**Hand-over after the visit to the switchboard builder**

They build low-voltage switchboards for factories and hospitals and need an incoming draw-out air circuit breaker with its cradle, three poles. It carries 1600 A at up to 690 V, 50 Hz. The fault level is 80 kA at 400 V, which IEC 60947-2 turns into a 176 kA making peak. Impulse withstand is 12 kV. Volume is 3,000 a year.

**Fits into their cubicle**
- Room: 460 wide, 470 deep, 480 high (mm). The shelf takes 80 kg.
- Shelf bolts: four M10 on 380 x 190.
- Busbars: 60 wide, 95 pitch, two rows 100 apart, two M12 bolts 28 apart across each bar.
- Door opening: 306 x 346. Earth lug: M10.
- Control loom: wires numbered 1 to 48, on M3 screws, 220 V AC.
- The cubicle can shed 400 W from this device.

**Use**
- Indoors, 40 °C, dusty. Switched a few times a month, withdrawn about once a year.
- One fitter moves it between connected, test and disconnected from the front, and can padlock each position. It must never leave connected while closed.
- Live busbar contacts must be covered as soon as it is withdrawn. The breaker stays earthed in all three positions.
- It opens and closes locally and remotely. With no control supply it must still close, after at most eight pulls by hand. With supply it is ready again within 5 s.
- One command closes it once, even if the contact sticks. An open command always wins.
- No arc gas toward the operator.
- The breaker must lift off with a hoist for service.

**Cost and shop**
Works cost aim is 1,200 euros. We are a switchgear shop that works sheet metal and moulds plastics. The tool budget covers sheet-metal dies for only a few dozen pieces, and assembly is by hand at benches.

## Design

Three loads rule this design: 1600 A all day, 176 kA for an instant, and the push with which that peak tries to throw the breaker out of its cradle, which I estimate at 11 kN.

**Fitting three poles and a mechanism into 460 mm**

The busbars fix the pole pitch at 95. The mechanism can stand beside the poles or in front. Its frame is 80 wide, so beside them it would take the width over the feet from 410 to 490, and the room is 460. I put it in front, and the depth comes to 421.

Two pressed halves of polyester glass (SMC) form all three pole chambers. Three separate boxes would be easier to exchange, but a chamber is 82 wide, which leaves 13 between neighbours. One shared wall uses all of that, where two boxes would have 6.5 each. SMC doesn't melt beside an arc.

The shelf's 80 kg is a reason to keep the sheet thin. The cradle's sides, which carry the rails, are 4 mm steel, but the base is 3 and the top 2. Four for all of them would add about 2.5 kg.

The 48 control ways can't lie in one row: 48 x 9.65 is 463 mm. I stack 24 moulded slices with two tiers each.

**Contacts that 176 kA presses shut**

One solid moving contact is cheapest. But repulsion at a contact spot grows with the square of its current. I divide the current over seven fingers, and estimate 300 N of repulsion on each. A single spot would see 49 times that. Each finger pivots on a pin, and its tail and braid are longer than the tip's arm, so the current loop presses the tip on, with an estimated 375 N. That margin needs a test.

The fingers load their pin with 9.7 kN. Across 64.4 mm between plate centres that is 9,700 x 64.4 / 8 = 78 N m, or about 810 MPa in a 9.95 pin, so the pin is hardened 23MnB4. Two stainless plates carry its load to the insulating link. The moulded block between them seats the springs and takes no part of that load.

For 400 W I keep copper under 3.5 A/mm². Terminals of 60 x 15 run at 1.8. The tightest place is the braids of the six main fingers: 1600 / (6 x 80) = 3.3.

The middle finger parts last, between tungsten-copper tips, so the silver contact material on the others doesn't see the arc. The cost aim of 1,200 euros keeps that material down to tips 2.5 thick, brazed to copper. The arc climbs a steel runner into fourteen splitters. Gas leaves upward through a grille, meets an insulating shield under the top and escapes at the rear.

**Closing at the same speed whoever does it**

A direct hand lever would close as slowly as the operator moves. A closing magnet needs supply. A spring meets both needs: two cams compress it, and it holds about 17 J. Over the cams' 288 degrees of rise that is a mean of 3.4 N m before friction, against 12 N m from a bought gear motor. The motor turns 90 degrees a second, so 330 degrees take 3.7 s. By hand, a stroke of 64 degrees takes four ratchet teeth of 15, so six strokes do it.

The spring drives a toggle just past its centre. The toggle's foot stands on a latched lever. Any open command frees that lever, the toggle loses its foot, and the poles open whatever the closing side does. The closing link slips off its lever before the stroke ends, so one press closes once. A bought timer cuts a standing remote command to 0.2 s.

A rubber pad of about 3 kN/mm stops the drive levers. If someone commands closing while the breaker is held tripped, the pad takes the whole spring in 3.5 mm, about 18 J with the spring's push over that travel. The toggle links would land at 3.8.

**Moving it, and holding it against 11 kN**

A lead screw straight to the breaker's floor needs no gears. But it would pull 155 mm below the middle of the main contacts, and 11 kN there tips the breaker with 1.7 kN m. I pull both side rails higher up instead. The screw moves a plate with a rack, a cross shaft turns two toothed sectors, and a fork on each draws its rail through 54 mm. At the end the forks open, and the rails pull out by hand for another 226.

In a short circuit each fork takes 5.5 kN at 65 mm from its pivot, so the teeth at radius 118 see 3 kN. I estimate 670 MPa at the sectors' roots and 700 in their pinions, hence hardened 42CrMo4. The Tr16x4 screw has a lead angle of 5.2 degrees and holds itself if thread friction stays above about 0.09. Friction at the thrust collar helps.

A ramp lifts a slide that trips a closed breaker 5.7 mm from connected. The main contacts overlap the flats of the breaker's bars by 12, so current is broken in the chambers and not there. The same travel drops a polycarbonate shutter by 30 over slots 18 high, a lap of 12. A sprung copper wiper keeps the breaker earthed.

**What 3,000 a year pays for**

The 108 cluster fingers make 324,000 a year, so they are stamped, as are splitters and contact fingers. Large plates needed once or twice in a breaker are laser-cut and bent, with no dies. Riveted studs are turned from cold-heading steel, which spreads without cracking. Covers and terminal parts are injection-moulded, with draft and side gates. One guide profile serves in four places, and one pawl serves both latches.

Motor, auxiliary switch, timer, microswitch, braids, magnet, display and fasteners are bought.

**Bench order**

First comes the base with its racking drive, then the left side, the top with the control terminals and the right side. The sides bring their guides and sectors with them. The rear wall with busbar terminals and shutter closes the cradle. The poles are built into the rear housing, which the front half shuts. The mechanism is stacked between its plates as a unit and bolted on. Cheeks, trip unit, wiring and cover follow. Last, the breaker is pushed in on its rails, the rails' stops and the crank are added, and it is racked through all positions.

**Check against the brief**

- Room: met at connected, 410 x 421 x 438, over the ends of the arc shield's screws on top. At disconnected it is 475 deep, 5 too much unless the front may stand in the door opening.
- Mass: estimated at 70 kg, to be weighed.
- Shelf bolts (380 x 190), busbars (95 and 100 apart, holes 28), earth lug (M10), 48 ways: met, though 24 of the ways are spare and not wired inside the breaker.
- Door opening: the front measures 304 x 327, with a lock lug on the right only. It passes with 1 mm a side if the opening's centre lies 4 mm right of the breaker's. In a centred opening the lug fouls by 3, and tolerances can use up the 1 mm. The builder must be asked where opening and door lie; without the lug, a centred one leaves 5 a side. At disconnected the cover's brim, 310 wide, stands 8 in front of the cradle's sides, so a door nearer than that must be open for racking.
- 1600 A at 40 °C within 400 W: losses estimated at 300 W, to be tested, as are dust and wear at a few switchings a month.
- 80 kA, 176 kA, 12 kV and gas away from the operator: to be tested.
- Covered contacts: met, the shutter laps its slots by 12 from test outward. Padlock: met at connected and test, where it holds the racking drive. Missed at disconnected, where the rails can still be drawn out by hand; it must block a catch on them too. One fitter racks it with an estimated 2 N m.
- Earthing: the wiper touches in all three positions; its contact force is to be tested.
- Never leaving connected while closed: missed, taken strictly. A closed breaker can move 5.7 mm before it trips, with 6.3 mm of contact left. The button that unlocks the racking drive must lift the tripping slide before the lock lets go, and the slide must stay up until the ramp holds it, and on the way back in from the ramp until the lock has caught, or a remote command could close the breaker in between. That linkage has to be worked out; it makes the button heavier, and a stray press will then open the breaker.
- Local operation: met, by buttons. Remote: by coils, whose force on the latches has yet to be measured. Closing without supply: met, six strokes of eight. Ready within 5 s: met, 3.7 s.
- One closing for each command, open wins: met by the linkage, to be proved on the first unit.
- Hoisting: met by geometry. The breaker's pins clear the rails after 17.5 mm of lift, and a hoist easily overshoots that. Drawn 230 from connected, the breaker would still stand under the terminal block and could rise only 28. So the rails draw out 280, which brings its rear bars 9 in front of the block, and only the cubicle's ceiling limits the lift, 119 above the chute lids. That leaves 58 of each rail in its guides. With an estimated 40 kg on the pair, centred 117 in front of the guides, each rail's end presses up with 20 x 9.81 x 117 / 58, or about 400 N, and its front support carries 600. The pressure on the guides' grooves has to be worked out. The breaker ties the rails together, so either rail's stop alone catches it.
- Cost: not costed. Shared pieces and silver contact material only at the tips serve it. Before release the parts must be priced, and the stamped ones counted against dies for a few dozen.

Some margins are thin and stay open. The pad has 0.3 mm left in its worst case, and one 15% softer has none, so it must be larger or stiffer. The gear teeth and finger pins are highly stressed; their drawings must set a yield point above that. The control plug is set on a gauge and doesn't float; its tolerances have to be added up. After a 176 kA peak the trip latch needs an estimated 155 N mm, and the actuator gives 280; both are to be measured.

**Open points**

The model that follows doesn't have these yet, and they hold up its release:
- tripping by the unlocking button
- a catch that lets the padlock hold the rails at disconnected
- a larger or stiffer pad under the drive levers

design.py (build123d, millimetres) builds the pieces and their assembly, and ends with product, the parts list, where each made piece names the folder of its shop programs. Its other words: bodies: what moves as one, the first standing still; joins: how the copies of a body hold; joints: a tree, each at 0 in the pose drawn; stops: copies that meet at the end of a range; loops: pins that close a linkage; couples: gears, screws, belts and cables; followers: pushed along until they touch; springs: their two ends; order: each copy with the way it comes from, and how far; show: about six seconds of the product at work; stands: false if it is held, hung or bolted down; mounted: what a wall, door or bench holds; slings: cloth or cord fast to two bodies; yearly: how many are made in a year; spec: the ratings, loads, sizes and flows of such a product; drives: what moves each axis; tools: tool points with their payload; harnesses: wires and cables with their ends, holds and runs, cut to length; tolerances: datums, sizes and fits that matter, by piece. Part 1 of 8:

FILE: design.py
"""Draw-out air circuit breaker with cradle: 3 poles, 2000 A frame, 1600 A."""

from itertools import accumulate
from math import acos, asin, atan2, cos, degrees, dist, hypot, pi, radians, sin, sqrt, tan

from build123d import *


# ---------------------------------------------------------------- Fits
PRESS, BUSH_PRESS = 0.04, 0.06  # a pressed shank or bush over its reamed hole
DOWEL_FIT = 0.02  # a hole is reamed so much under its dowel
SINK = 0.6  # depth of the countersink that a stud is riveted flush into
RUN = 0.1  # a running pin under its hole
END_PLAY, CLIP_PLAY = 0.1, 0.02  # at each face of a lever; between an E-clip and its groove's wall
DRAFT, FOLD_R = 0.5, 2
SHUT_OFF = 5  # lean of a notch at whose edges the halves of a mould meet
CLEAR = {3: 3.4, 4: 4.5, 5: 5.5, 6: 6.6, 8: 9, 10: 11}
CLINCH = {4: 5.4, 5: 6.4, 6: 8.7}  # holes for clinch nuts

# ---------------------------------------------------------------- Cradle frame (y = 0 at the front edge of the sides)
HEIGHT, HALF_WIDTH = 432, 187.5
SIDE_X, SIDE_T, SIDE_R = 166, 4, 2.5
SIDE_OUT = SIDE_X + SIDE_T
SIDE_TOP, SIDE_BACK, SIDE_BEVEL, GRIP_NOTCH = 429, 292, (25, 400), (23, 96, 176)
GEAR_WINDOW, ACCESSORY_HOLES = (209, 236, 58, 69), [(35, 389), (38, 258), (97, 258), (85, 222.5), (156, 46), (53, 54)]
WALL_Y, WALL_T = 340, 8
FLANGE_ZS = [(2, 70), (240, 340)]
FLANGE_X, FLANGE_HOLE_ZS, WALL_BOLT_ZS, WALL_PEG_Z = 179.5, (28, 327), (56, 274), 300
BASE_T, BASE_R, BASE_FRONT, BASE_BACK, BASE_HIGH = 3, 2.5, 28, 334, 46
BASE_LIP, BASE_SLOT_X, BASE_SLOT_Z = 48, 178, (12.5, 39)
BASE_TABS, BASE_TAB_HIGH = [(74, 150), (285, 320)], 30
FOOT_Y, FOOT_WIDE, FOOT_HIGH, FOOT_NOTCH = (62, 311), 35, 28, (112, 163, 7)
FOOT_HOLES = [(20, 88), (20, 278)]  # 380 x 190 for M10
FOOT_BOLTS = [(86, 16), (302, 16)]
EARTH = (131, 17.5)  # stud M10
EARTH_T, EARTH_HALF, EARTH_FINGER, EARTH_CREST = 2.5, 12, (41, 61), (59, 69)  # the wiper, from the stud
TOP_T, TOP_FRONT, TOP_BACK, TOP_LIP = 2, 70, 294, 387
TOP_TAB, TOP_FLANGE, TOP_HOLE = (388, 397), 22, (-150, 134)
TOP_SCREWS = [(84, 420), (130, 420), (256, 420)]
SHIELD_RIVETS = [(s * x, y) for s in (-1, 1) for x, y in ((136, 82), (150.5, 284))]
SHIELD_SCREWS = [(-136, 99), (136, 99)]
SHIELD_HALF, SHIELD_T = 158, 2
LIFT_AT, LIFT_OPENING, LIFT_FLANGE = (197, 365.5), (94, 39), (-64, 64, -29.5, 37.5)
LIFT_WALL, LIFT_DEEP, LIFT_BARB = 2.5, 16, 24

# ---------------------------------------------------------------- Rails and racking drive
GUIDE_ZS, GUIDE_BOLT_YS, GUIDE_W, GUIDE_H, GROOVE = (87, 187), (28, 127, 327), 15, 14, 3
GUIDE_Y = (2, 336)
GUIDE_RECESS = ((135, 320.5), 8.8)  # room for the sector
RAIL_X, RAIL_T, RAIL_FRONT = 155, 4, 5
STOP_BAR_Y, STOP_BAR, STOP_SCREW_X, RAIL_STEP_Z = 16, (12, 5), 161.5, 174.5
RAIL_WINDOWS = [((70, 130), (190, 130)), ((250, 140), (305, 140))]
GRIP_Z, GRIP_WIDE, GRIP_GROOVE_ZS = (100, 174.5), 22, [151 + 4 * k for k in range(4)]
GRIP_LUG, GRIP_BACK, GRIP_RIVETS = 2.5, 32, [(24, 115), (24, 160)]
CARRY_PINS = [(90, 166), (215, 166)]
RACK_TEST, RACK_OUT, DRAW_OUT = 36, 54, 280  # from connected; drawn out, the stabs stand 9 in front of the terminal block
RAIL_PIN, RAIL_PIN_D = (245, 100), 10
SECTOR_AT, CROSS_AT = (235, 165), (218, 30)
MODULE, PINION_TEETH, SECTOR_TEETH, SECTOR_TURN, SECTOR_X, SECTOR_T, FORK_T = 2, 18, 118, 48, 163.25, 5, 3
SCREW_Z, SCREW_D, SCREW_PITCH = 25, 16, 4  # Tr16x4
THRUST_THREAD, THRUST_NUT, THRUST_PIN_D = (14, 1.5), (24, 8), 3
PLATE_Z, PLATE_T, PLATE_Y = BASE_T + 0.1, 3, (60, 250)
PLATE_TOP = PLATE_Z + PLATE_T
PLATE_STUDS, PLATE_STUD_D = [(-22, 215), (22, 215)], 10
NUT_Y, NUT_LONG = 64, 24
NUT_SCREWS, NUT_DOWELS = [[(-s * 14, NUT_Y + 6), (s * 14, NUT_Y + 18)] for s in (1, -1)]
RACK_Y, RACK_SCREWS, RACK_DOWELS, PLATE_DOWEL = (88.5, 250), [(0, 101.5), (0, 245)], [(0, 93.5), (0, 236.5)], (6, 12)
STEADY_XS, STEADY_T, STEADY_BORE, STEADY_FOOT, STEADY_REACH = (-41, 78), 10, 20.5, 9, 22
STEADY_SCREWS = [(x, CROSS_AT[0] + s * STEADY_REACH) for x in STEADY_XS for s in (-1, 1)]
LOCK_AT, LOCK_PIN_Y, LOCK_PIN_D, LOCK_TURN, LOCK_Z, LOCK_T = (52, 50), 187, 10, 6, 6.5, 4
LOCK_SPRING_XS, LOCK_SPRING_Y, LOCK_SPRING_Z = (-39.5, 26), 39, 44.5
GUARD_Z, GUARD_T, GUARD_HALF, GUARD_BACK, GUARD_SCREWS = 38.7, 2, 25, 192, [(-14.5, 46), (14.5, 46)]
THRUST_W, THRUST_T, THRUST_SCREWS, THRUST_FEET = 60, 20, [(-21, 30), (21, 30)], [(-20, 45), (20, 45)]
RELEASE_X, POINTER_X, PADLOCK_X, CRANK_AT = 88, -45, 31.5, (-102, 22.5)
POINTER_THROW, POINTER_BEND, POINTER_END, PADLOCK_PULL, RELEASE_STROKE = 12, 6, -10.3, 12, 3.7
POINTER_D, POINTER_SWING, POINTER_SEAT, POINTER_PIN, POINTER_COLLAR = 5, 90, (-13, -3.5), -9, (12.5, -3.2)  # seat, cross pin and collar behind the panel
RELEASE_STEM, RELEASE_SEAT, RELEASE_KNURL, RELEASE_COLLAR = 3.5, -1, (4 + BUSH_PRESS, 6), (7, -5)
PADLOCK_Z, PADLOCK_T, PADLOCK_HIGH, LOCK_LUG, LOCK_WEB = 20, 4, 14, (99, 106), 9
CRANK_D = 18  # stock bar
WAVE_T, WAVE_GAP = 0.5, 0.6  # the arm is held between two wave washers
CRANK_LONG, CRANK_SLOT, CRANK_ARM_T, CRANK_HINGE, ARM_EYE, CRANK_HEX, SOCKET_DEEP = 195, (14, 142), 5, 22, 5.1, 10, 14
CRANK_BAR, CRANK_SPIGOT, SOCKET_NOSE, RING_D, RING_T, RING_W = 148, 15, (16, 30), 14, 0.75, 12
CROSS_HEX, PINION_W, PINION_X, RACK_W, RACK_FOOT = 14, 10, SIDE_X - 5.5, 20, (18, 5)  # a foot's length and height
PINION_HEX = CROSS_HEX + RUN  # the pinions slide onto the hexagon, between spacers and bushes
INTERLOCK_X, INTERLOCK_PIN, INTERLOCK_LIFT, INTERLOCK_STUDS = -48.5, (110, 54.5), 12, [(54, 96), (54, 204), (122, 68)]
INTERLOCK_SLOTS, INTERLOCK_POSTS, HORN_TIP, HORN_SLOPE, HORN_BACK = (7, 6.2, 6.2), [(38, 160), (38, 215)], (34.5, 237), 30, 43.7
RAMP_X, RAMP_CRESTS, RAMP_VALLEY, RAMP_SCREWS = -58, (9, 6.3), 2.2, [(-68, 38), (-80, 38)]
BEAM_HALF, BEAM_FACE, BEAM_Z, BEAM_WALL, PANEL_HALF, PANEL_FACE = 148, -6, (2, 48), 3, 124.5, -14
CRANK_END = PANEL_FACE - 4
CRANK_PIVOT = (CRANK_END + CRANK_HINGE, CRANK_AT[1])
SCOOPS = [(-122, -80, 5.5, 41, 4), (19, 44, 8, 40.5, 6)]  # finger room at crank and padlock slide: x, z and depth
BEAM_SCREWS, KEYHOLE_AT = [(-138, 30.5), (135, 19)], (135, 37)

# ---------------------------------------------------------------- Main circuit of the cradle
POLE_PITCH, BAR_W, BAR_T = 95, 60, 15
POLE_XS = (-POLE_PITCH, 0, POLE_PITCH)
BAR_ZS = (130, 230)
BARS = [(x, z) for x in POLE_XS for z in BAR_ZS]
TERMINAL_Y, TERMINAL_HOLE_D, TERMINAL_HOLE_PITCH, TERMINAL_HOLE_Y = (322, 398), 13, 28, 383
TERMINAL_SCREWS = [(-18, 357), (18, 357)]
LEDGE_T, LEDGE_SIDE = 10, dict(zip(BAR_ZS, (-1, 1)))  # the lower terminals are bolted from below, the upper from above
BARRIER_XS, BARRIER_SCREW_ZS, BARRIER_FOOT = (-POLE_PITCH / 2, POLE_PITCH / 2), (100, 260), (16, 3)
CLUSTER_Y, CLUSTER_REACH, CLUSTER_T, CLUSTER_PITCH, CLUSTER_COUNT = 311, 20, 6, 6.5, 9
CLUSTER_XS = [(k - (CLUSTER_COUNT - 1) / 2) * CLUSTER_PITCH for k in range(CLUSTER_COUNT)]
CLUSTER_LEAF = 0.6
POCKET_Y, POCKET_HALF, POCKET_Z = 286.5, 143, (92, 268)
MASK_T, SHUTTER_T, SHUTTER_HALF, SHUTTER_DROP = 2, 2, 140, 30
SHUTTER_Y = POCKET_Y - MASK_T - SHUTTER_T - 0.2
SHUTTER_BUSHES = [(s * POLE_PITCH / 2, z) for s in (-1, 1) for z in (150, 250)]
LEVER_AT, LEVER_PIN, SHUTTER_PIN, LEVER_X = (263, 306), (66, -20), (251, 294), 163.5
LEVER_TOE, LEVER_HOLLOW, LEVER_HEEL, LEVER_TOP_PIN = -32.4, (-31.1, -28), (-27.5, -38), (61, -0.8)
SHUTTER_ROLLER_D, SHUTTER_ROLLER_X, SHUTTER_JOURNAL, SHUTTER_SHANK, SHUTTER_PRESS = 12, 159.5, (6, 5), (5, 6), 0.025  # the roller's stud: diameters and lengths; its fit, H7/s6
TIE_SCREWS = [(334, 214), (317, 202)]
LEVER_HOOK, TIE_T, SHUTTER_BUSH = (63, -36), 3, [(8, SHUTTER_T + 0.4), (14, 1.5)]
TIE_HOOK = (260, 202)

# ---------------------------------------------------------------- Control terminals
WAYS, WAY_PITCH = 24, 9.65
WAY_XS = [(k - (WAYS - 1) / 2) * WAY_PITCH for k in range(WAYS)]
SLICE_WALL, SLICE_TOP, LABEL_Y, LABEL_Z = 1.5, 431, 44, 393.5
CELL_HALF, STACK_HALF = (WAY_PITCH - SLICE_WALL) / 2, (WAYS * WAY_PITCH + SLICE_WALL) / 2
TIERS = [(46, 407, -WAY_PITCH / 4), (56, 423.5, WAY_PITCH / 4)]  # seat, screw height, offset of the wiper
FINS, FIN_R, CELL_FLOOR = [(36, 416), (49, SLICE_TOP)], 5, 4.5  # the top corners of the two tiers; a cell's floor under its screw
ROD_D, ROD_HEAD, ROD_END, SLICE_RODS, BLOCK_ROD = 2.5, (4.5, 1.2), 3, [(61, 413), (41, 398)], (61, 378)
SPIGOT_D, SPIGOT_LONG, STACK_PEGS = 5, 1.5, [BLOCK_ROD, (61, 398)]
BLOCK_FACE, BLOCK_BACK, BLOCK_HALF, BLOCK_Z = 46, 65, 134, (371, 430)
END_HALF, END_STEP, END_TOP, END_RECESS = 131.5, 391, 404.5, (9.6, 1.5)
END_SLOT_XS, END_SLOT_W, END_SLOT_ZS = (119.75, 124, 128.25), 2.6, [(374, 378), (384, 389.5)]
BACK_SCREWS, BLOCK_SCREWS, SPARE_THREADS = [[(s * x, z) for s in (-1, 1)] for x, z in ((125.5, 417), (125.5, 398), (137, 417))]
END_FLOOR, BLOCK_SEAT, BACK_FOOT, BACK_HOOD = 57.5, 49.5, 377, (125, 4)  # the hood's end and root
STRIP_T, STRIP_W, STRIP_HOOK, STRIP_NECK, CLAMP_W, CLAMP_LIP = 0.8, 7.8, 5.2, 377.5, 7.4, 5
NUT_PLATE, SCREW_ROOM, STRIP_PROP = (7.8, 6.4, 1.5), 6, 387
WIPER_W, WIPER_Y, BLADE_W, BLADE_Z, BLADE_Y, BLADE_TAIL, BLADE_LUG = 1.8, 20, 2.8, 367.5, (14, 60), 13, (1.8, 1.2)  # y from the tier's seat
PLUG_Y, PLUG_RIB, RIB_NOSE = (57, 127), (1.1, 2.5), 5

# ---------------------------------------------------------------- Poles
CASE_HALF, CASE_Z, CASE_FRONT, CASE_PART, CASE_BACK, CASE_WALL = 147, (58, 343), 150, 205, 270, 10
CHAMBER_HALF, THROAT_HALF, THROAT_Z, FLOOR_Z, LEDGE_Z = 41, 33.5, 252, (100, 108), 268
CASE_BOLTS = [(s * POLE_PITCH / 2, z) for s in (-1, 1) for z in (72, 325)]
FRAME_BOLTS = [(s * POLE_PITCH / 2, z) for s in (-1, 1) for z in (116, 262)]
CHEEK_BOLTS = [(s * 138, z) for s in (-1, 1) for z in (82, 259)]
CHEEK_SCREWS, CHEEK_LAND = [(CASE_FRONT + CASE_WALL / 2, z) for z in (115, 320)], 10
SLEEVES, SLEEVE = [(x, z) for x, z in CASE_BOLTS + FRAME_BOLTS + CHEEK_BOLTS if z > FLOOR_Z[0]], (7.2, 0.5, 34)  # outside, wall, length
TONGUES, TONGUE = [(s * x, *zs) for s in (-1, 1) for x, spans in ((POLE_PITCH / 2, ((123, 255), (269, 318))), (141.5, ((104, 252), (266, 339)))) for zs in spans], (3, 4)  # wide, high
STAB_END, STAB_LEAD, HEAD_Y, HEAD_Z, RUNNER_T = 307, 4, 248, (-25, 31), 3
HEAD_SCREWS = [(x, z) for z in (212, 255) for x in (-18, 18)]
SUPPORT_SCREWS, SUPPORT_BACK, SPOT_D, SCREW_CAP, CAP_FLAT = [(-18, 216), (18, 216)], 226, 17, (12, 2), 8  # a cap's height and wall; its flat, from the axis
TIP_T, TIP_Z, ARCING_T, ARCING_SEAT, ARCING_PAD = 2.5, 222, 5, (7, 44), (16, 14)
CAGE_AT, CAGE_LINK, CAGE_FINGER, FINGER_TILT = (192, 120), (4, 84), (41, 80), 8
FINGER_T, FINGER_PITCH, FINGER_COUNT, FINGER_PIN_D, FINGER_BOSS = 8, 8.6, 7, 10, (-12.5, 3)
FINGER_TAIL, TAIL_W, WELD_SLANT, STAB_FRONT = (-12, -21), 14, 60, 204  # the braids are welded to slanted faces on tail and lower stab
ARCING_Z = CAGE_AT[1] + CAGE_FINGER[1] + ARCING_SEAT[1]
FINGER_XS = [(k - (FINGER_COUNT - 1) / 2) * FINGER_PITCH for k in range(FINGER_COUNT)]
SPRING_ROWS, SPRING_FLOOR, FINGER_BACK = (96, 105), 14, -3
SPRING_SEATS = [(x, z) for x in FINGER_XS for z in SPRING_ROWS]
CAGE_HALF, CAGE_CROWN, CAGE_TIE_D, CAGE_PIN_D, CAGE_PIN_END, LINK_EYE = BAR_W / 2 + 0.2, (15.2, 118), 10, 14, 12, 21
CAGE_FRONT, CAGE_FACE, CAGE_PARTING, CAGE_TOP, CAGE_RIB, CAGE_SCREWS = 4, 20, 13, 111, 7, [(12, 69), (9, 100.5)]
HOOD_T, HOOD_PEGS = 1.2, [(-21.5, 100.5), (21.5, 100.5)]
HOOD_LINE = [(CAGE_FACE + HOOD_T / 2, 86), (CAGE_FACE + HOOD_T / 2, 110), (30.5, 119)]
BRAID_LAYERS, BRAID_END, CAGE_PIVOT_LONG, FINGER_PIN_LONG, PIN_KNURL = 7, 3, 70, 70, 4
CT_Y, CT_LONG, CT_WINDOW, CT_BUILD = 226.2, 33.6, (61, 16), 9.7
TOROID_YS, TOROID_LONG, LEAD_Y, LEAD_HOLE = (3.1, 17.6), 14.5, 244, 9  # supply transformer and current sensor in their case; where their leads pass the floor
SPLITTER_YS, SPLITTER_T, SPLITTER_TAB_ZS = [165 + 6 * k for k in range(14)], 2.5, (288, 320)
CHUTE_X, CHUTE_T, TAB_W = 37.5, 2, 10
DEION_Z, DEION_T, DEION_TAB_YS, DEION_VENT, DEION_VENT_X = 333, 3, (180, 240), (31, 3.5), 18
LID_T, LID_SPIGOT, LID_HALF, LID_SEAT, LID_RIBS = 18, 2, 46, 10, [(-35.5, 3.4), (0, 5), (35.5, 3.4)]  # ribs: place and width
CASE_RIB_X, CASE_RIB_Z, CASE_RIB_HIGH = 24, (112, 332), 6
LID_YS, LID_BEVEL = (CASE_FRONT - CASE_RIB_HIGH, CASE_BACK + 3), (4, 7)  # the bevel's length and height
LID_SCREW_X, LID_SCREW_YS, LID_NUT_Z, LID_BOSS = 29, (CASE_FRONT + 1.5, CASE_BACK - 2.5), 325, (18, 310)  # a boss: its width and foot
LID_SCREWS = [(s * LID_SCREW_X, y) for y in LID_SCREW_YS for s in (-1, 1)]

# ---------------------------------------------------------------- Mechanism: places are (y, z), layers are middles in x
CAM_AT, DRIVE_AT, POLE_AT, PAWL_AT, MOON_AT, ANCHOR_AT, FLAG_AT = (60, 137), (10, 137), (100, 219), (45, 185), (36, 259), (172, 73), (18, 201)
LINK_X, TRIP_X, DRIVE_X, CAM_X, CATCH_X, FRAME_X, FRAME_T, FRAME_R, LEAF_T = 5.25, 9.5, 16, 22, 29, 36, 4, 3.2, 4
FRAME_OUT, CRANK_PAIR = FRAME_X + FRAME_T, 2 * LINK_X + LEAF_T
CAGE_PLATE_X = CAGE_HALF + LEAF_T / 2
ROLLER, DRIVE_PIN, SPRING_PIN, ROLLER_R = (32.5, 14.5), (21, 29), (10, -54), 9  # from the drive lever's pivot, as it meets its buffer
DRIVE_SINK, DRIVE_SWING, TRIP_SWING = 5, 47.5, 54  # the cam leaves the drive lever so much room to sink into its buffer, and lifts it so far on the crest
CAM_DWELL, CREST, CREST_ROUND, CHARGED, CAM_FALL = 24, 312, 5, 330, 0.26  # degrees of the cam; the lever's fall for each of them past the crest
CAM_LAW = 1.6  # the rise slackens with this power as the spring stiffens, which evens the torque
BUFFER, BUFFER_T, CAGE_BUFFER_Z = (54, 12), 10, 238
CLOSING_BUFFER, BUFFER_PLATE_T, BUFFER_Z, BUFFER_SECTION, BUFFER_DOWEL, BUFFER_DOWEL_ZS = (60, 20), 4, 88, (10, 25), (5, 14), (-8, 8)
LOWER_LINK, UPPER_LINK, TOGGLE_CRANK, POLE_CRANK, POLE_CRANK_AT = 63, 54, 29, 34, 290
HEX_R = 0.6  # in the corners of the hardened wheels' bores
TOGGLE_DRIVEN, TOGGLE_SHUT, HUB_D = 27, 22.5, 20  # the lower link's angle: dead centre is 28.6, the drive pin takes it past, and the contact springs on to its stop
LATCH_NOSE, LATCH_PUSH, MOON_D, MOON_TURN = (27.5, -18.5), 126, 10, 20
SPRING_BAR, DECK_BAR, BAR_SIDE, SPACER_AT = (78, 246), (50, 276), 12, (130, 121)
SPRING_BAR_D, SPRING_BAR_SEAT, PAWL_XS, RESET_SPRING_X = 14, (8.5, 4.5), (-TRIP_X, CATCH_X), TRIP_X + 5  # a seat: its diameter, and its floor from the axis
DECK_Z, DECK_T, DECK_FRONT = 282, 3, -1
COILS = [(-51, 20), (-19, 20), (19, 20)]  # trip actuator, shunt release, closing release
PADDLE_XS, CLOSING_LEVER_X, CLOSING_LEVER_W = (51, 20), 11.3, 10
PADDLE_SPRING_XS = (COILS[1][0], CLOSING_LEVER_X)
ROCKER_R, ROCKER_X, ROCKER_T, ROCKER_HUB, ROCKER_RIB = 9, 16.5, 4.5, 6.6, 10  # its hub's radius, its left face, and widths from there
CLOSING_LINK_X, CLOSING_LINK_AT, LINK_SHOULDER, LINK_TAIL, LINK_POST, DECK_POST_Z = 12, (20, 229), (16.1, 10.9), 60, (10, 0), 272
KNOCK_PIN, KNOCK_PIN_D = (70.5, 234), 4
PLUNGER_STROKE, BUTTON_STROKE = 6, 5
POT_D, POT_HIGH, POT_WALL, POT_FLOOR, CAP_T, PLUNGER_D, POLE_FACE, POLE_STUD, COIL_LEAD_Z, COIL_LEAD_D = 30, 33, 2, 3, 3.5, 12, 12, 8, 23, 7
COIL_SLEEVE_D, COIL_SLEEVE_T, LEAD_BORE = POT_D - 2 * POT_WALL - 0.2, 1, 5.4
ARMATURE_D, ARMATURE_Z, ARMATURE_SEAT, MAGNET_D, MAGNET_BORE, MAGNET_T = 9, (11.5, 22.5), (5.4, 5), 15, 6, 3  # the spring's seat: diameter and depth
BAIL_AT, BAIL_XS, BAIL_T, BAIL_R, BAIL_BORE = (78, 264), (-93, -61), 2.5, 2, 8
BAIL_FORK, BAIL_TAB, BAIL_FOOT = 272, 70.5, 256  # the faces that meet the actuator's clip, the reset stem and the alarm switch
DECK_SCREWS = [(-14, DECK_BAR[0]), (14, DECK_BAR[0]), (0, MOON_AT[0])]
KEEPER_SCREWS = [(112, 200), (112, 238)]
SPRING_CRANK_X, OPENING_POST = -60, (84, 112)
FLAG_ARM, FLAG_CRANK, FLAG_CRANK_AT, FLAG_CRANK_T, FLAG_LINK_X, FLAG_LINK_T = 28, 16, 62, 2, 1.2 - FRAME_X, 1.5
FLAG_CAM_X, FLAG_CAM_R, FLAG_CAM_AT, FLAG_TIP_R, FLAG_TOE, FLAG_ELBOW = 34, 40.5, 158, 2, (38.5, 316), (15, -24.5)  # the toe's reach and bearing from the flag rod
RATCHET_R, RATCHET_TEETH, HOLD_X, CLICK_X, CLICK_T, HANDLE_PLATE_X = 30, 24, 43, 47, 3, 51
CLICK_PIVOT, CLICK_TAIL, CLICK_POST, HOLD_TURN, CLICK_TURN = (36, -20), (41, -30), (63, -19), -75, -15
HANDLE_SWING, HANDLE_STOP, HANDLE_POST = 64, (63, 179.5), (132, 92)
HANDLE_SCREWS, HANDLE_WALL, HANDLE_SEAT, HANDLE_SPOKES, HANDLE_RIB_ZS = [(-36, 16), (-34, -18)], 3, 4.5, (138, 182, 232), [89 + 24 * k for k in range(3)]
MOTOR_SCREWS, MOTOR_AT, MOTOR_TABS, MOTOR_TAB_Z = [(72, 106), (92, 140), (68, 226)], (52, 212), (89, 97, 105), 255
AUX_SCREWS, AUX_TABS, AUX_TAB_Z = [(100, 201), (100, 237)], [(x, y) for x in (32, 24, 16, 8) for y in (-12, 0, 12)], 33  # the tabs from the cheek and the pole shaft
AUX_LONG, CUT_OFF_DECK, CUT_OFF_TABS = 37, 7, [(41, y) for y in (-15, -5, 5, 15)]  # the make contact of the shunt release, the break contact of the closing release
TIMER_AT, TIMER_SIDE, TIMER_HIGH, TIMER_TAB, TIMER_TABS = (112, 294), 51, 22, 8, [(y, z) for y in (17, -17) for z in (8, -8)]  # on the right cheek: supply, then load
BOND_AT, LUG_T = (122, 150), 1  # earth link from the mechanism to the left cheek

# ---------------------------------------------------------------- Front of the breaker
CHEEK_T, CHEEK_TOP, EYE_AT, EYE_D = 3, 346, (165, 360), 22  # a lifting eye over the breaker's centre of mass
CHEEK_OUT = CASE_HALF + CHEEK_T
NOSE_HALF, NOSE_Z, NOSE_FACE, COVER_Y, COVER_T, RAISE = 147, (71, 329), -15, 46, 3, 1.5
COVER_SCREWS = [(s * x, z) for s in (-1, 1) for x, z in ((141.5, 335.5), (137, 61))]
COVER_WELL, COVER_SEAT, COVER_RELIEF = 50, 54, 0.9
HANDLE_X, HANDLE_TOP, HANDLE_HUB, SLOT = (52.5, 70.5), 299, 57, (51.5, 74, 74.5, 316.5)
FLUTE_XS = [3 * k for k in range(1, 6)]
COVER_BRIM = [(145, 50, 3), (149, 72), (149, 277), (155, 277, 1), (155, 365, 2)]
COVER_PANEL, COVER_PANEL_R, COVER_SEAM_X, BULGE_Z, BULGE_RISE, FINGER_ROOM_Z = (-49.5, 142, 86, 304), 22, -52.5, (96, 181), 6.5, 183
KEY_LOCK_Z, KEY_LOCK_D, LABEL_FIELDS = 282.5, 26, [((87.5, 128, 280, 295.5), (1, 1, 11, 1)), ((79, 138.5, 94.5, 222), (2, 13, 2, 2))]  # with their corners' radii
BUTTON_XS, BUTTON_Z, BUTTON_W = (-25, 25), 244.5, 25
FLAG_Z, FLAG_W, FLAG_FIELD, FOIL_T = (195, 207), 25.5, (-42.5, 45.5, 189.5, 213), 0.5
UNIT_X, UNIT_WINDOW, UNIT_Z, UNIT_HALF, UNIT_BACK, BRACKET_T = -98, (101.5, 274), (94, 318), 30, 56, 2
RESET_AT, KEYPAD_AT, DISPLAY_AT = (-2, 300), (1, 132), (-1.5, 185)  # from the trip unit's middle
LAMPS = ([(-13.5 + 8 * k, 202.5) for k in range(4)] + [(-18.5 + 5.8 * k, 167.5) for k in range(8)] + [(22, 174.5 + 7 * k) for k in range(4)]
         + [(-14.5 + 11 * k, 109) for k in range(4)] + [(10, 256), (16.5, 256)])
BOARD_Y, BOARD_T, BOARD_HALF, BOARD_Z = -3, 1.6, 26, (98, 309)
BOARD_SCREWS = [(s * 21, z) for s in (-1, 1) for z in (103, 156, 272)]
UNIT_SCREWS, BOARD_NOTCH = [(0, 94), (0, 314)], (0, 97)
UNIT_MOUNTS, BRACKET_SCREWS = [(0, 130), (0, 280)], [(72, 130), (72, 260)]
SOCKETS = {"J1": (-1, 286), "J2": (1, 240), "J3": (1, 143.5), "J4": (1, 130), "J5": (1, 116.5)}  # supply, actuator, poles: the board's edge and height
KEYS, SWITCH_HIGH = [(0, 0), (-14, 0), (14, 0), (0, -11.5), (0, 11.5)], 2.1
RESET_STROKE, RESET_STEM, RESET_SEAT, RESET_KNURL, RESET_CLIP = 4.3, 4, 3.5, (3 + BUSH_PRESS, 7), 67
RESET_FLANGE, RESET_OVERTRAVEL, UNIT_BOSS = 1.2, 0.6, UNIT_BACK - 12
# The alarm switch tells the switchboard of a fault trip: a microswitch V3 with tabs DIN 46244
ALARM_L = 27.8  # body length
ALARM_H = 15.9  # body height
ALARM_T = 10.3  # body thickness
ALARM_HOLE = 3.1  # mounting holes
ALARM_HX = 22.2  # holes' distance along the body
ALARM_HY = 10.3  # holes' distance across the body
ALARM_PLUNGER = 6.3  # plunger's place along the body, from its middle
ALARM_FREE = 10.75  # plunger's top above the body's middle, free
ALARM_TAB = 4.8  # width of the push-on terminals
ALARM_TAB_T = 0.5  # terminals' thickness
ALARM_TAB_L = 8  # terminals' length
ALARM_COMMON, ALARM_TAB_YS, ALARM_TRAVEL = -9, (4.5, -1.5), 2.2
BRIDGE_Y, BRIDGE_Z, BRIDGE_SCREWS, APRON_Y, APRON_Z, TIE_XS = (64, 93), 351, [(71.5, 337), (85.5, 337)], 96.5, 322, (10, -40, -90)
RELEASE_TIES = [(-20, 331), (-70, 331)]  # on the apron's front
MOUNTS = [(70, LEAD_Y, 0), (-25, LEAD_Y, 0), (-63, 185, 90)]  # tie mounts under the poles: x, y, and the way of the wires
BRIDGE_T, PLUG_SCREWS, PLUG_WALL = 2, [(-128, 81), (128, 81)], 3


# ================================================================ Plane geometry
def turn(p, angle, about=(0, 0)):
    u, v, a = p[0] - about[0], p[1] - about[1], radians(angle)
    return about[0] + u * cos(a) - v * sin(a), about[1] + u * sin(a) + v * cos(a)


def polar(radius, angle, about=(0, 0)):
    return about[0] + radius * cos(radians(angle)), about[1] + radius * sin(radians(angle))


def plus(p, q):
    return p[0] + q[0], p[1] + q[1]


def minus(p, q):
    return p[0] - q[0], p[1] - q[1]


def bearing(p, q):
    return degrees(atan2(q[1] - p[1], q[0] - p[0])) % 360


def meet(p, a, q, b, side=1):
    """The point a from p and b from q; side 1 lies left of the line from p to q."""
    d = dist(p, q)
    return polar(a, bearing(p, q) + side * degrees(acos((a * a + d * d - b * b) / (2 * a * d))), p)


# ---------------------------------------------------------------- Places that follow from the links
CROSS_TURN = SECTOR_TURN * SECTOR_TEETH / PINION_TEETH
PINION_R = MODULE * PINION_TEETH / 2
PLATE_TRAVEL = radians(CROSS_TURN) * PINION_R
CRANK_TURN = 360 * PLATE_TRAVEL / SCREW_PITCH
TEST_SHARE = (bearing(SECTOR_AT, RAIL_PIN) - bearing(SECTOR_AT, minus(RAIL_PIN, (RACK_TEST, 0)))) / SECTOR_TURN  # of the crank's turns, from connected to test

ANCHOR = turn(DRIVE_AT, TRIP_SWING, CAM_AT)  # the toggle's foot on the trip lever
KNEE_SHUT = polar(LOWER_LINK, TOGGLE_SHUT, DRIVE_AT)
KNEE = turn(KNEE_SHUT, TRIP_SWING, CAM_AT)
CRANK_PIN = meet(POLE_AT, TOGGLE_CRANK, KNEE, UPPER_LINK)
POLE_SWING = bearing(POLE_AT, meet(POLE_AT, TOGGLE_CRANK, KNEE_SHUT, UPPER_LINK)) - bearing(POLE_AT, CRANK_PIN)
LINK_PIN = polar(POLE_CRANK, POLE_CRANK_AT, POLE_AT)
POLE_LINK, LINK_T = dist(turn(LINK_PIN, POLE_SWING, POLE_AT), plus(CAGE_AT, CAGE_LINK)), 6
CAGE_PIN = meet(CAGE_AT, hypot(*CAGE_LINK), LINK_PIN, POLE_LINK, -1)
CAGE_SWING = bearing(CAGE_AT, CAGE_PIN) - bearing((0, 0), CAGE_LINK)
FINGER_AT = plus(CAGE_AT, turn(CAGE_FINGER, CAGE_SWING))
FINGER_ANGLE = CAGE_SWING - FINGER_TILT
ROLLER_AT, DRIVE_PIN_AT, SPRING_EYE = [plus(DRIVE_AT, p) for p in (ROLLER, DRIVE_PIN, SPRING_PIN)]
SPRING_SPAN, SPRING_ANGLE = dist(ANCHOR_AT, SPRING_EYE), bearing(ANCHOR_AT, SPRING_EYE)
ANCHOR_D, SEAT_D, SEAT_T, GUIDE_T, GUIDE_SHOULDER, GUIDE_EYE, CAGING_D = 12, 37, 4, 6, 41, 14.6, 2.5
BUFFER_FACE = SPRING_EYE[0] - GUIDE_EYE / 2 - END_PLAY
BUFFER_BAR = (BUFFER_FACE - BUFFER_PLATE_T - BUFFER_T - BUFFER_SECTION[0] / 2, BUFFER_Z)
BUFFER_DOWELS = [plus(BUFFER_BAR, (0, z)) for z in BUFFER_DOWEL_ZS]
TRIP_RIM, NOSE_R = 34, 4
NOSE_AT = plus(PAWL_AT, LATCH_NOSE)
PAWL_LIFT = bearing(PAWL_AT, meet(PAWL_AT, hypot(*LATCH_NOSE), CAM_AT, TRIP_RIM + NOSE_R)) - bearing(PAWL_AT, NOSE_AT)
FLAG_PIN, FLAG_CRANK_PIN = polar(FLAG_ARM, 75, FLAG_AT), polar(FLAG_CRANK, FLAG_CRANK_AT, POLE_AT)
CRANK_HUB, CRANK_EYE = 16, 9


def toggle_fold(trip):
    """How far the lower link stands off its stop while the poles are open and the trip lever has gone back by so many degrees."""
    foot = turn(ANCHOR, -trip, CAM_AT)
    return bearing(foot, meet(foot, LOWER_LINK, CRANK_PIN, UPPER_LINK)) - (TOGGLE_SHUT + TRIP_SWING - trip)


# ================================================================ Sketches
def rect(u0, u1, v0, v1, r=0):
    """With one radius, or four: anticlockwise from the lower left."""
    return outline([(*p, radius) for p, radius in zip([(u0, v0), (u1, v0), (u1, v1), (u0, v1)], r if isinstance(r, tuple) else [r] * 4)])


def rects(places, wide, high, r=0):
    return [rect(u - wide / 2, u + wide / 2, v - high / 2, v + high / 2, r) for u, v in places]


def discs(places, d):
    return [Pos(*p) * Face(Wire.make_circle(d / 2)) for p in places]


def disc(d, at=(0, 0)):
    return discs([at], d)[0]


def hexagon(flats, angle=0, r=0):
    return outline([(*polar(flats / sqrt(3), angle + 60 * k), r) for k in range(6)])


def contour(points):
    """A closed sketch of lines; a point in a list of its own is the middle of an arc."""
    edges, here, middle = [], points[0], None
    for p in [*points[1:], points[0]]:
        if isinstance(p, list):
            middle = p[0]
        elif dist(here, p) > 1e-6:
            edges.append(Edge.make_three_point_arc(here, middle, p) if middle else Edge.make_line(here, p))
            here, middle = p, None
    return Face(Wire(edges))


def outline(corners):
    """A polygon; a third number rounds that corner."""
    points = []
    for before, corner, after in zip([corners[-1], *corners], corners, [*corners[1:], corners[0]]):
        p, r = tuple(corner[:2]), corner[2] if len(corner) > 2 else 0
        if not r:
            points.append(p)
            continue
        a, b = bearing(p, before), bearing(p, after)
        half = ((b - a + 180) % 360 - 180) / 2
        run, rise = r / tan(radians(abs(half))), r / sin(radians(abs(half))) - r
        points += [polar(run, a, p), [polar(rise, a + half, p)], polar(run, b, p)]
    return contour(points)


def symmetric(half):
    """The outline of these corners and their mirror images."""
    return outline([*half, *[(-p[0], *p[1:]) for p in half[::-1]]])


def belt(*circles):
    """The outline round circles (u, v, radius), which are given anticlockwise."""
    normals = [bearing(a, b) - degrees(acos((a[2] - b[2]) / dist(a[:2], b[:2]))) for a, b in zip(circles, [*circles[1:], circles[0]])]
    points = []
    for c, a, b in zip(circles, [normals[-1], *normals], normals):
        points += [polar(c[2], a, c), [polar(c[2], a + (b - a) % 360 / 2, c)], polar(c[2], b, c)]
    return contour(points)


def slot(p, q, wide):
    return belt((*p, wide / 2), (*q, wide / 2))


def folded(line, t, r):
    """The section of sheet t thick along a middle line, with inside radius r at each bend."""
    ways = [bearing(p, q) for p, q in zip(line, line[1:])]
    sides = []
    for side in (1, -1):
        row = []
        for p, a, b in zip(line, [ways[0], *ways], [*ways, ways[-1]]):
            bend = (b - a + 180) % 360 - 180
            row.append((*polar(t / 2 / cos(radians(bend / 2)), a + bend / 2 + side * 90, p), 0 if abs(bend) < 1e-6 else r if bend * side > 0 else r + t))
        sides += row[::side]
    return outline(sides)


def involute_teeth(teeth, numbers, first=0, backlash=0.2):
    """Contour points of the 20 degree teeth with these numbers; tooth 0 stands at the angle first."""
    pitch = MODULE * teeth / 2
    base, root, tip = pitch * cos(radians(20)), pitch - 1.25 * MODULE, pitch + MODULE
    roll = lambda r: degrees(sqrt(r * r - base * base) / base - acos(base / r))
    half = lambda r: 90 / teeth - degrees(backlash / 2 / pitch) + roll(pitch) - roll(r)
    low, points = max(base, root), []
    for k in numbers:
        a = first + 360 * k / teeth
        points += [polar(root, a - half(low)), polar(low, a - half(low)), [polar(pitch, a - half(pitch))], polar(tip, a - half(tip)), [polar(tip, a)],
                   polar(tip, a + half(tip)), [polar(pitch, a + half(pitch))], polar(low, a + half(low)), polar(root, a + half(low))]
    return points


# ================================================================ Features
def pad(sketch, axis, start, end, draft=0, mode=Mode.ADD):
    """Extrudes sketches along x (drawn in y, z), y (x, z) or z (x, y) from start to end; draft narrows them on the way."""
    plane = {"x": Plane.YZ.offset(start), "y": Plane.XZ.offset(-start), "z": Plane.XY.offset(start)}[axis]
    backward = (end > start) == (axis == "y")
    solids = []
    for face in [f for s in (sketch if isinstance(sketch, list) else [sketch]) for f in s.faces()]:
        face = face if face.normal_at().Z > 0 else -face
        rise = Vector(0, 0, abs(end - start))
        solid = Solid.extrude_taper(face, rise, draft) if draft else Solid.extrude(face, -rise if backward else rise)
        solids.append(plane.location * (solid if (solid.center().Z < 0) == backward else solid.mirror(Plane.XY)))
    add(solids, mode=mode)


def pocket(sketch, axis, start, end, draft=0):
    pad(sketch, axis, start, end, draft, Mode.SUBTRACT)


def holes(places, d, axis, start, end, draft=0):
    pocket(discs(places, d), axis, start, end, draft)


def rivet_holes(places, d, axis, start, end):
    """Holes for studs, countersunk at the start."""
    holes(places, d, axis, start, end)
    holes(places, d + 2 * SINK, axis, start, start + (SINK if end > start else -SINK), 45)


def sunk_holes(places, t):
    """For countersunk screws M4 from below."""
    holes(places, CLEAR[4], "z", 0, t)
    holes(places, 2.24 * 4, "z", 0, 2.5, 45)


def leaf(sketch, t, bores=(), rivets=()):
    """A flat piece about x = 0, with holes (place, diameter); those for rivets are countersunk on both faces, so that it serves on either hand."""
    pad(sketch, "x", -t / 2, t / 2)
    if bores:
        pocket([disc(d, p) for p, d in bores], "x", -t, t)
    for p, d in rivets:
        for s in (-1, 1):
            rivet_holes([p], d, "x", s * t / 2, -s * t / 2)


def spin(profile, mode=Mode.ADD):
    """Revolves a half section (radius, z) about z."""
    revolve(Plane.XZ * profile, Axis.Z, mode=mode)


def turned(steps, start=0, bore=0, edge=0.4):
    """Steps (diameter, length) along z, with both ends chamfered."""
    points, z = [], start
    for d, long in steps:
        points += [(d / 2, z), (d / 2, z + long)]
        z += long
    if edge:
        (a, _), (b, _) = points[0], points[-1]
        points = [(a - edge, start), (a, start + edge), *points[1:-1], (b, z - edge), (b - edge, z)]
    spin(contour([(bore / 2, start), *points, (bore / 2, z)]))


def stepped(steps, start=0, bore=0, edge=0.4):
    with BuildPart() as piece:
        turned(steps, start, bore, edge)
    return piece.part


def rivet_head(d, end, inward):
    spin(contour([(0, end), (d / 2 + SINK, end), (d / 2, end + inward * SINK), (0, end + inward * SINK)]))


def stud(d, t, steps):
    """Steps that stand on sheet t thick at z = 0, with a shank d riveted through it."""
    with BuildPart() as piece:
        turned([(d, t), *steps], -t)
        rivet_head(d, -t, 1)
    return piece.part


def clipped_pin(d, groove, grip):
    """Its head bears on z = 0; an E-clip sits beyond the grip."""
    return stepped([(d + 3, 1.5), (d - RUN / 2, grip + 2 * END_PLAY), GROOVES[groove], (d - RUN / 2, 1.5)], -1.5)


def other_hand(part):
    with BuildPart() as piece:
        add(part)
        mirror(about=Plane.YZ, mode=Mode.REPLACE)
    return piece.part


# ================================================================ Standard parts
PAN_HEADS = {2.9: (5.5, 2.4), 3: (5.6, 2.4), 4: (8, 3.1), 4.2: (8, 3.4), 5: (9.5, 3.7), 6: (12, 4.6)}
FLUSH_HEADS, FLUSH_RIM = {4: 8.4, 4.2: 8.4, 5: 9.3}, 0.5  # ISO 7046 and 7050
HEXAGONS = {2.5: (5, 1.7, 2), 5: (8, 3.5, 4.7), 6: (10, 4, 5.2), 8: (13, 5.3, 6.8), 10: (16, 6.4, 8.4)}  # flats, head, nut
WASHERS = {3: (3.2, 7, 0.5), 4: (4.3, 9, 0.8), 5: (5.3, 10, 1), 6: (6.4, 12, 1.6), 8: (8.4, 16, 1.6), 10: (10.5, 20, 2)}
SPRING_WASHERS = {4: (7.6, 0.9), 5: (9.2, 1.2), 6: (11.8, 1.6), 8: (14.8, 2), 10: (18.1, 2.2)}  # DIN 127 B
CLINCH_BODIES = {4: (7.9, 2), 5: (8.7, 2), 6: (11, 4)}
LARGE_WASHER = (4.3, 12, 1)  # ISO 7093
SERRATED = {5: 10, 10: 18}  # DIN 6798 A
SPRING_PIN_D, SPRING_PIN_LONG, SPRING_PIN_SLOT = 1.5, 8, 0.2  # ISO 8752
CLIPS = {3.2: (7, 0.6), 4: (9, 0.7), 5: (11, 0.7), 6: (12, 0.7), 7: (14, 0.9), 9: (18.5, 1.1)}
GROOVES = {d: (d, t + 0.05) for d, (_, t) in CLIPS.items()}  # DIN 6799: diameter and width


def cross_recess(d, head, high):
    pocket([rect(-0.3 * head, 0.3 * head, -0.1 * d, 0.1 * d), rect(-0.1 * d, 0.1 * d, -0.3 * head, 0.3 * head)], "z", 0.4 * high, high)


def make_pan_screw(d, long):
    head, high = PAN_HEADS[d]
    point = (0.1 * d, 0.8 * d) if d % 1 else (0.4 * d, 0.1 * d)
    with BuildPart() as piece:
        spin(outline([(0, -long), (point[0], -long), (d / 2, point[1] - long), (d / 2, 0), (head / 2, 0), (head / 2, high, 0.55 * high), (0, high)]))
        cross_recess(d, head, high)
    return piece.part


def make_cap_screw(d, long):
    with BuildPart() as piece:
        turned([(d, long), (1.5 * d + 1, d)], -long)
        pocket(hexagon(d - 1), "z", 0.45 * d, d)
    return piece.part


def make_sunk_screw(d, long):
    with BuildPart() as piece:
        spin(contour([(0, 0), (1.12 * d, 0), (d / 2, -0.62 * d), (d / 2, -long), (0, -long)]))
        pocket(hexagon(d - 1.5), "z", 0, -0.4 * d)
    return piece.part


def make_flush_screw(d, long):
    """Countersunk, with a cross recess; z = 0 is its head's face."""
    head = FLUSH_HEADS[d]
    point = (0.1 * d, 0.8 * d) if d % 1 else (0.4 * d, 0.1 * d)
    with BuildPart() as piece:
        spin(outline([(0, -long), (point[0], -long), (d / 2, point[1] - long), (d / 2, (d - head) / 2 - FLUSH_RIM), (head / 2, -FLUSH_RIM), (head / 2, 0), (0, 0)]))
        pocket([rect(-0.27 * head, 0.27 * head, -0.1 * d, 0.1 * d), rect(-0.1 * d, 0.1 * d, -0.27 * head, 0.27 * head)], "z", 0, -0.4 * d)
    return piece.part


def crowned_hexagon(flats, high):
    pad(hexagon(flats), "z", 0, high)
    spin(contour([(0, 0), (flats / 2, 0), (0.6 * flats, 0.07 * flats), (0.6 * flats, high - 0.07 * flats), (flats / 2, high), (0, high)]), Mode.INTERSECT)


def make_hex_bolt(d, long, recess=False):
    with BuildPart() as piece:
        crowned_hexagon(*HEXAGONS[d][:2])
        turned([(d, long + 1)], -long, edge=0.6)
        if recess:
            flats, high, _ = HEXAGONS[d]
            pocket(disc(flats - 2.5), "z", high, high - 0.5, 30)
            cross_recess(d, flats, high)
    return piece.part


def make_nut(d, thin=False):
    flats, high = HEXAGONS[d][0], d / 2 if thin else HEXAGONS[d][2]
    with BuildPart() as piece:
        crowned_hexagon(flats, high)
        pocket(disc(d), "z", 0, high)
    return piece.part


def make_clinch_nut(d):
    return stepped([(CLINCH[d], 0.9), CLINCH_BODIES[d]], -0.9, d, 0)


def make_wave_washer():
    return stepped([(10, WAVE_T)], bore=5.3, edge=0)


def make_washer(d):
    bore, outside, t = WASHERS[d]
    return stepped([(outside, t)], bore=bore, edge=0)


def make_serrated_washer(d):
    """DIN 6798 A. Its teeth bite through the paint and earth the plate; they are drawn untwisted."""
    (bore, _, t), outside = WASHERS[d], SERRATED[d]
    with BuildPart() as piece:
        turned([(outside, t)], bore=bore, edge=0)
        pocket([Rot(Z=a) * rect(0.38 * outside, outside, -0.15, 0.15) for a in range(0, 360, 24)], "z", 0, t)
    return piece.part


def make_large_washer():
    bore, outside, t = LARGE_WASHER
    return stepped([(outside, t)], bore=bore, edge=0)


def make_spring_washer(d):
    outside, t = SPRING_WASHERS[d]
    with BuildPart() as piece:
        turned([(outside, t)], bore=d + 0.1, edge=0.2)
        pocket(rect(0, d, -0.3, 0.3), "z", 0, t)
    return piece.part


def make_clip(groove):
    outside, t = CLIPS[groove]
    with BuildPart() as piece:
        turned([(outside, t)], bore=groove, edge=0)
        pocket(rect(0, outside, -0.4 * groove, 0.4 * groove), "z", 0, t)
    return piece.part


def make_rivet(d, grip):
    with BuildPart() as piece:
        spin(contour([(0, 0.6 * d), [(0.5 * d, 0.45 * d)], (0.875 * d, 0), (d / 2, 0), (d / 2, -grip), (0.875 * d, -grip), [(0.5 * d, -grip - 0.45 * d)], (0, -grip - 0.6 * d)]))
    return piece.part


def make_dowel(d, long):
    return stepped([(d, long)], edge=0.1 * d)


def make_spring_pin(d=SPRING_PIN_D, long=SPRING_PIN_LONG):
    half, wall = long / 2, d / 5
    with BuildPart() as piece:
        turned([(d, long)], -half, d - 2 * wall, wall / 2)
        pocket(rect(0, d, -SPRING_PIN_SLOT / 2, SPRING_PIN_SLOT / 2), "z", -half, half)
    return piece.part

def make_tie_mount():
    """The wires run along x."""
    with BuildPart() as piece:
        pad(rects([(0, 0)], 12.5, 12.5, 1), "z", 0, 1.2)
        pad(rect(-3.5, 3.5, 1.2, 3.6) - rect(-1.6, 1.6, 1.2, 2.6), "y", -2, 2)
    return piece.part


def make_spring(outer, wire, fitted):
    return stepped([(outer, fitted)], bore=outer - 2 * wire, edge=0)


# ================================================================ Cradle frame
def make_right_side():
    root, middle = WALL_Y - SIDE_T - SIDE_R, WALL_Y - SIDE_T / 2
    (low0, low1), (high0, high1) = FLANGE_ZS
    under, behind, over, (deep, notch0, notch1) = BASE_HIGH + 1.5, BASE_FRONT + BASE_T + 1.5, BASE_T + 1.5, GRIP_NOTCH
    with BuildPart() as piece:
        pad(outline([(0, under, 2), (behind, under, 1), (behind, over, 3), (BASE_LIP + 2, over), (BASE_LIP + 2, low0), (root, low0), (root, low1), (root - 4, low1), (root - 4, low1 + 4),
                     (WALL_Y, low1 + 12), (WALL_Y, high0 - 12), (root - 4, high0 - 4), (root - 4, high0), (root, high0), (root, high1), (SIDE_BACK, high1, 2), (SIDE_BACK, SIDE_TOP, 2),
                     (SIDE_BEVEL[0], SIDE_TOP, 3), (0, SIDE_BEVEL[1], 3), (0, notch1, 1), (deep, notch1, 2), (deep, notch0, 2), (0, notch0, 1)]), "x", 0, SIDE_T)
        for z0, z1 in FLANGE_ZS:
            pad(folded([(SIDE_T / 2, root - 4), (SIDE_T / 2, middle), (HALF_WIDTH - SIDE_X, middle)], SIDE_T, SIDE_R), "z", z0, z1)
        fillet(piece.edges().filter_by(Axis.Y).group_by(Axis.X)[-1], 2)
        x = FLANGE_X - SIDE_X
        pocket([*discs([(x, z) for z in FLANGE_HOLE_ZS], 10), *discs([(x, z) for z in WALL_BOLT_ZS], CLEAR[8]), disc(8, (x, WALL_PEG_Z))], "y", root, WALL_Y)
        pocket([*rects([LIFT_AT], LIFT_OPENING[0] + 2 * LIFT_WALL + 0.2, LIFT_OPENING[1] + 2 * LIFT_WALL + 0.2, 5),
                rect(*GEAR_WINDOW, 1), *discs(ACCESSORY_HOLES, 4),
                rect(TOP_FRONT - 0.5, TOP_FRONT + TOP_T + 0.5, TOP_TAB[0] - 0.3, TOP_TAB[1] + 0.3),
                *discs(TOP_SCREWS, CLEAR[5]), *discs(TIE_SCREWS, CLEAR[4]), *discs([SECTOR_AT, LEVER_AT], 8.2), disc(20, CROSS_AT), disc(CLEAR[10], EARTH),
                *discs([*FOOT_BOLTS, *[(y, z) for y in GUIDE_BOLT_YS for z in GUIDE_ZS]], CLEAR[6])], "x", 0, SIDE_T)
    return piece.part


def make_left_side():
    return other_hand(make_right_side())


def make_base():
    mid, flat = BASE_T / 2, SIDE_X - BASE_T - BASE_R
    with BuildPart() as piece:
        pad(folded([(BASE_FRONT + mid, BASE_HIGH), (BASE_FRONT + mid, mid), (BASE_LIP, mid)], BASE_T, BASE_R), "x", -HALF_WIDTH, HALF_WIDTH)
        pad(rect(2 - flat, flat - 2, BASE_LIP, BASE_BACK), "z", 0, BASE_T)
        pad(rect(0.3 - SIDE_X, SIDE_X - 0.3, BASE_TABS[0][1] + BASE_T, BASE_TABS[1][0] - BASE_T), "z", 0, BASE_T)
        for y0, y1 in BASE_TABS:
            pad(folded([(mid - SIDE_X, BASE_TAB_HIGH), (mid - SIDE_X, mid), (SIDE_X - mid, mid), (SIDE_X - mid, BASE_TAB_HIGH)], BASE_T, BASE_R), "y", y0, y1)
        pocket([*discs(FOOT_BOLTS, CLINCH[6]), disc(CLEAR[10], EARTH)], "x", -SIDE_X, SIDE_X)
        pocket([*[slot(*[(s * BASE_SLOT_X, z) for z in BASE_SLOT_Z], CLEAR[5]) for s in (-1, 1)], *discs(BEAM_SCREWS, 4), *discs(RAMP_SCREWS, CLEAR[4]), *discs(THRUST_SCREWS, CLEAR[6]),
                disc(20.5, (0, SCREW_Z)), disc(POINTER_D + 0.2, (POINTER_X, SCREW_Z)), disc(RELEASE_STEM + 0.2, (RELEASE_X, SCREW_Z)), disc(CRANK_D + 0.5, CRANK_AT),
                *rects([(PADLOCK_X, PADLOCK_Z)], PADLOCK_T + 0.4, PADLOCK_HIGH + 0.4)], "y", BASE_FRONT, BASE_FRONT + BASE_T)
        rivet_holes([*PLATE_STUDS, LOCK_AT], 8, "z", 0, BASE_T)
        sunk_holes(THRUST_FEET, BASE_T)
        holes(STEADY_SCREWS, 5, "z", 0, BASE_T)
    return piece.part


def make_right_foot():
    mid = BASE_T / 2
    with BuildPart() as piece:
        pad(folded([(mid, FOOT_HIGH), (mid, mid), (FOOT_WIDE, mid)], BASE_T, FOLD_R), "y", *FOOT_Y)
        fillet(piece.edges().filter_by(Axis.Z).group_by(Axis.X)[-1], 3)
        holes(FOOT_HOLES, 12, "z", 0, BASE_T)
        pocket([*discs(FOOT_BOLTS, CLEAR[6]), disc(30, CROSS_AT), rect(*FOOT_NOTCH, 2 * FOOT_HIGH, 4)], "x", 0, BASE_T)
    return piece.part


def make_left_foot():
    return other_hand(make_right_foot())
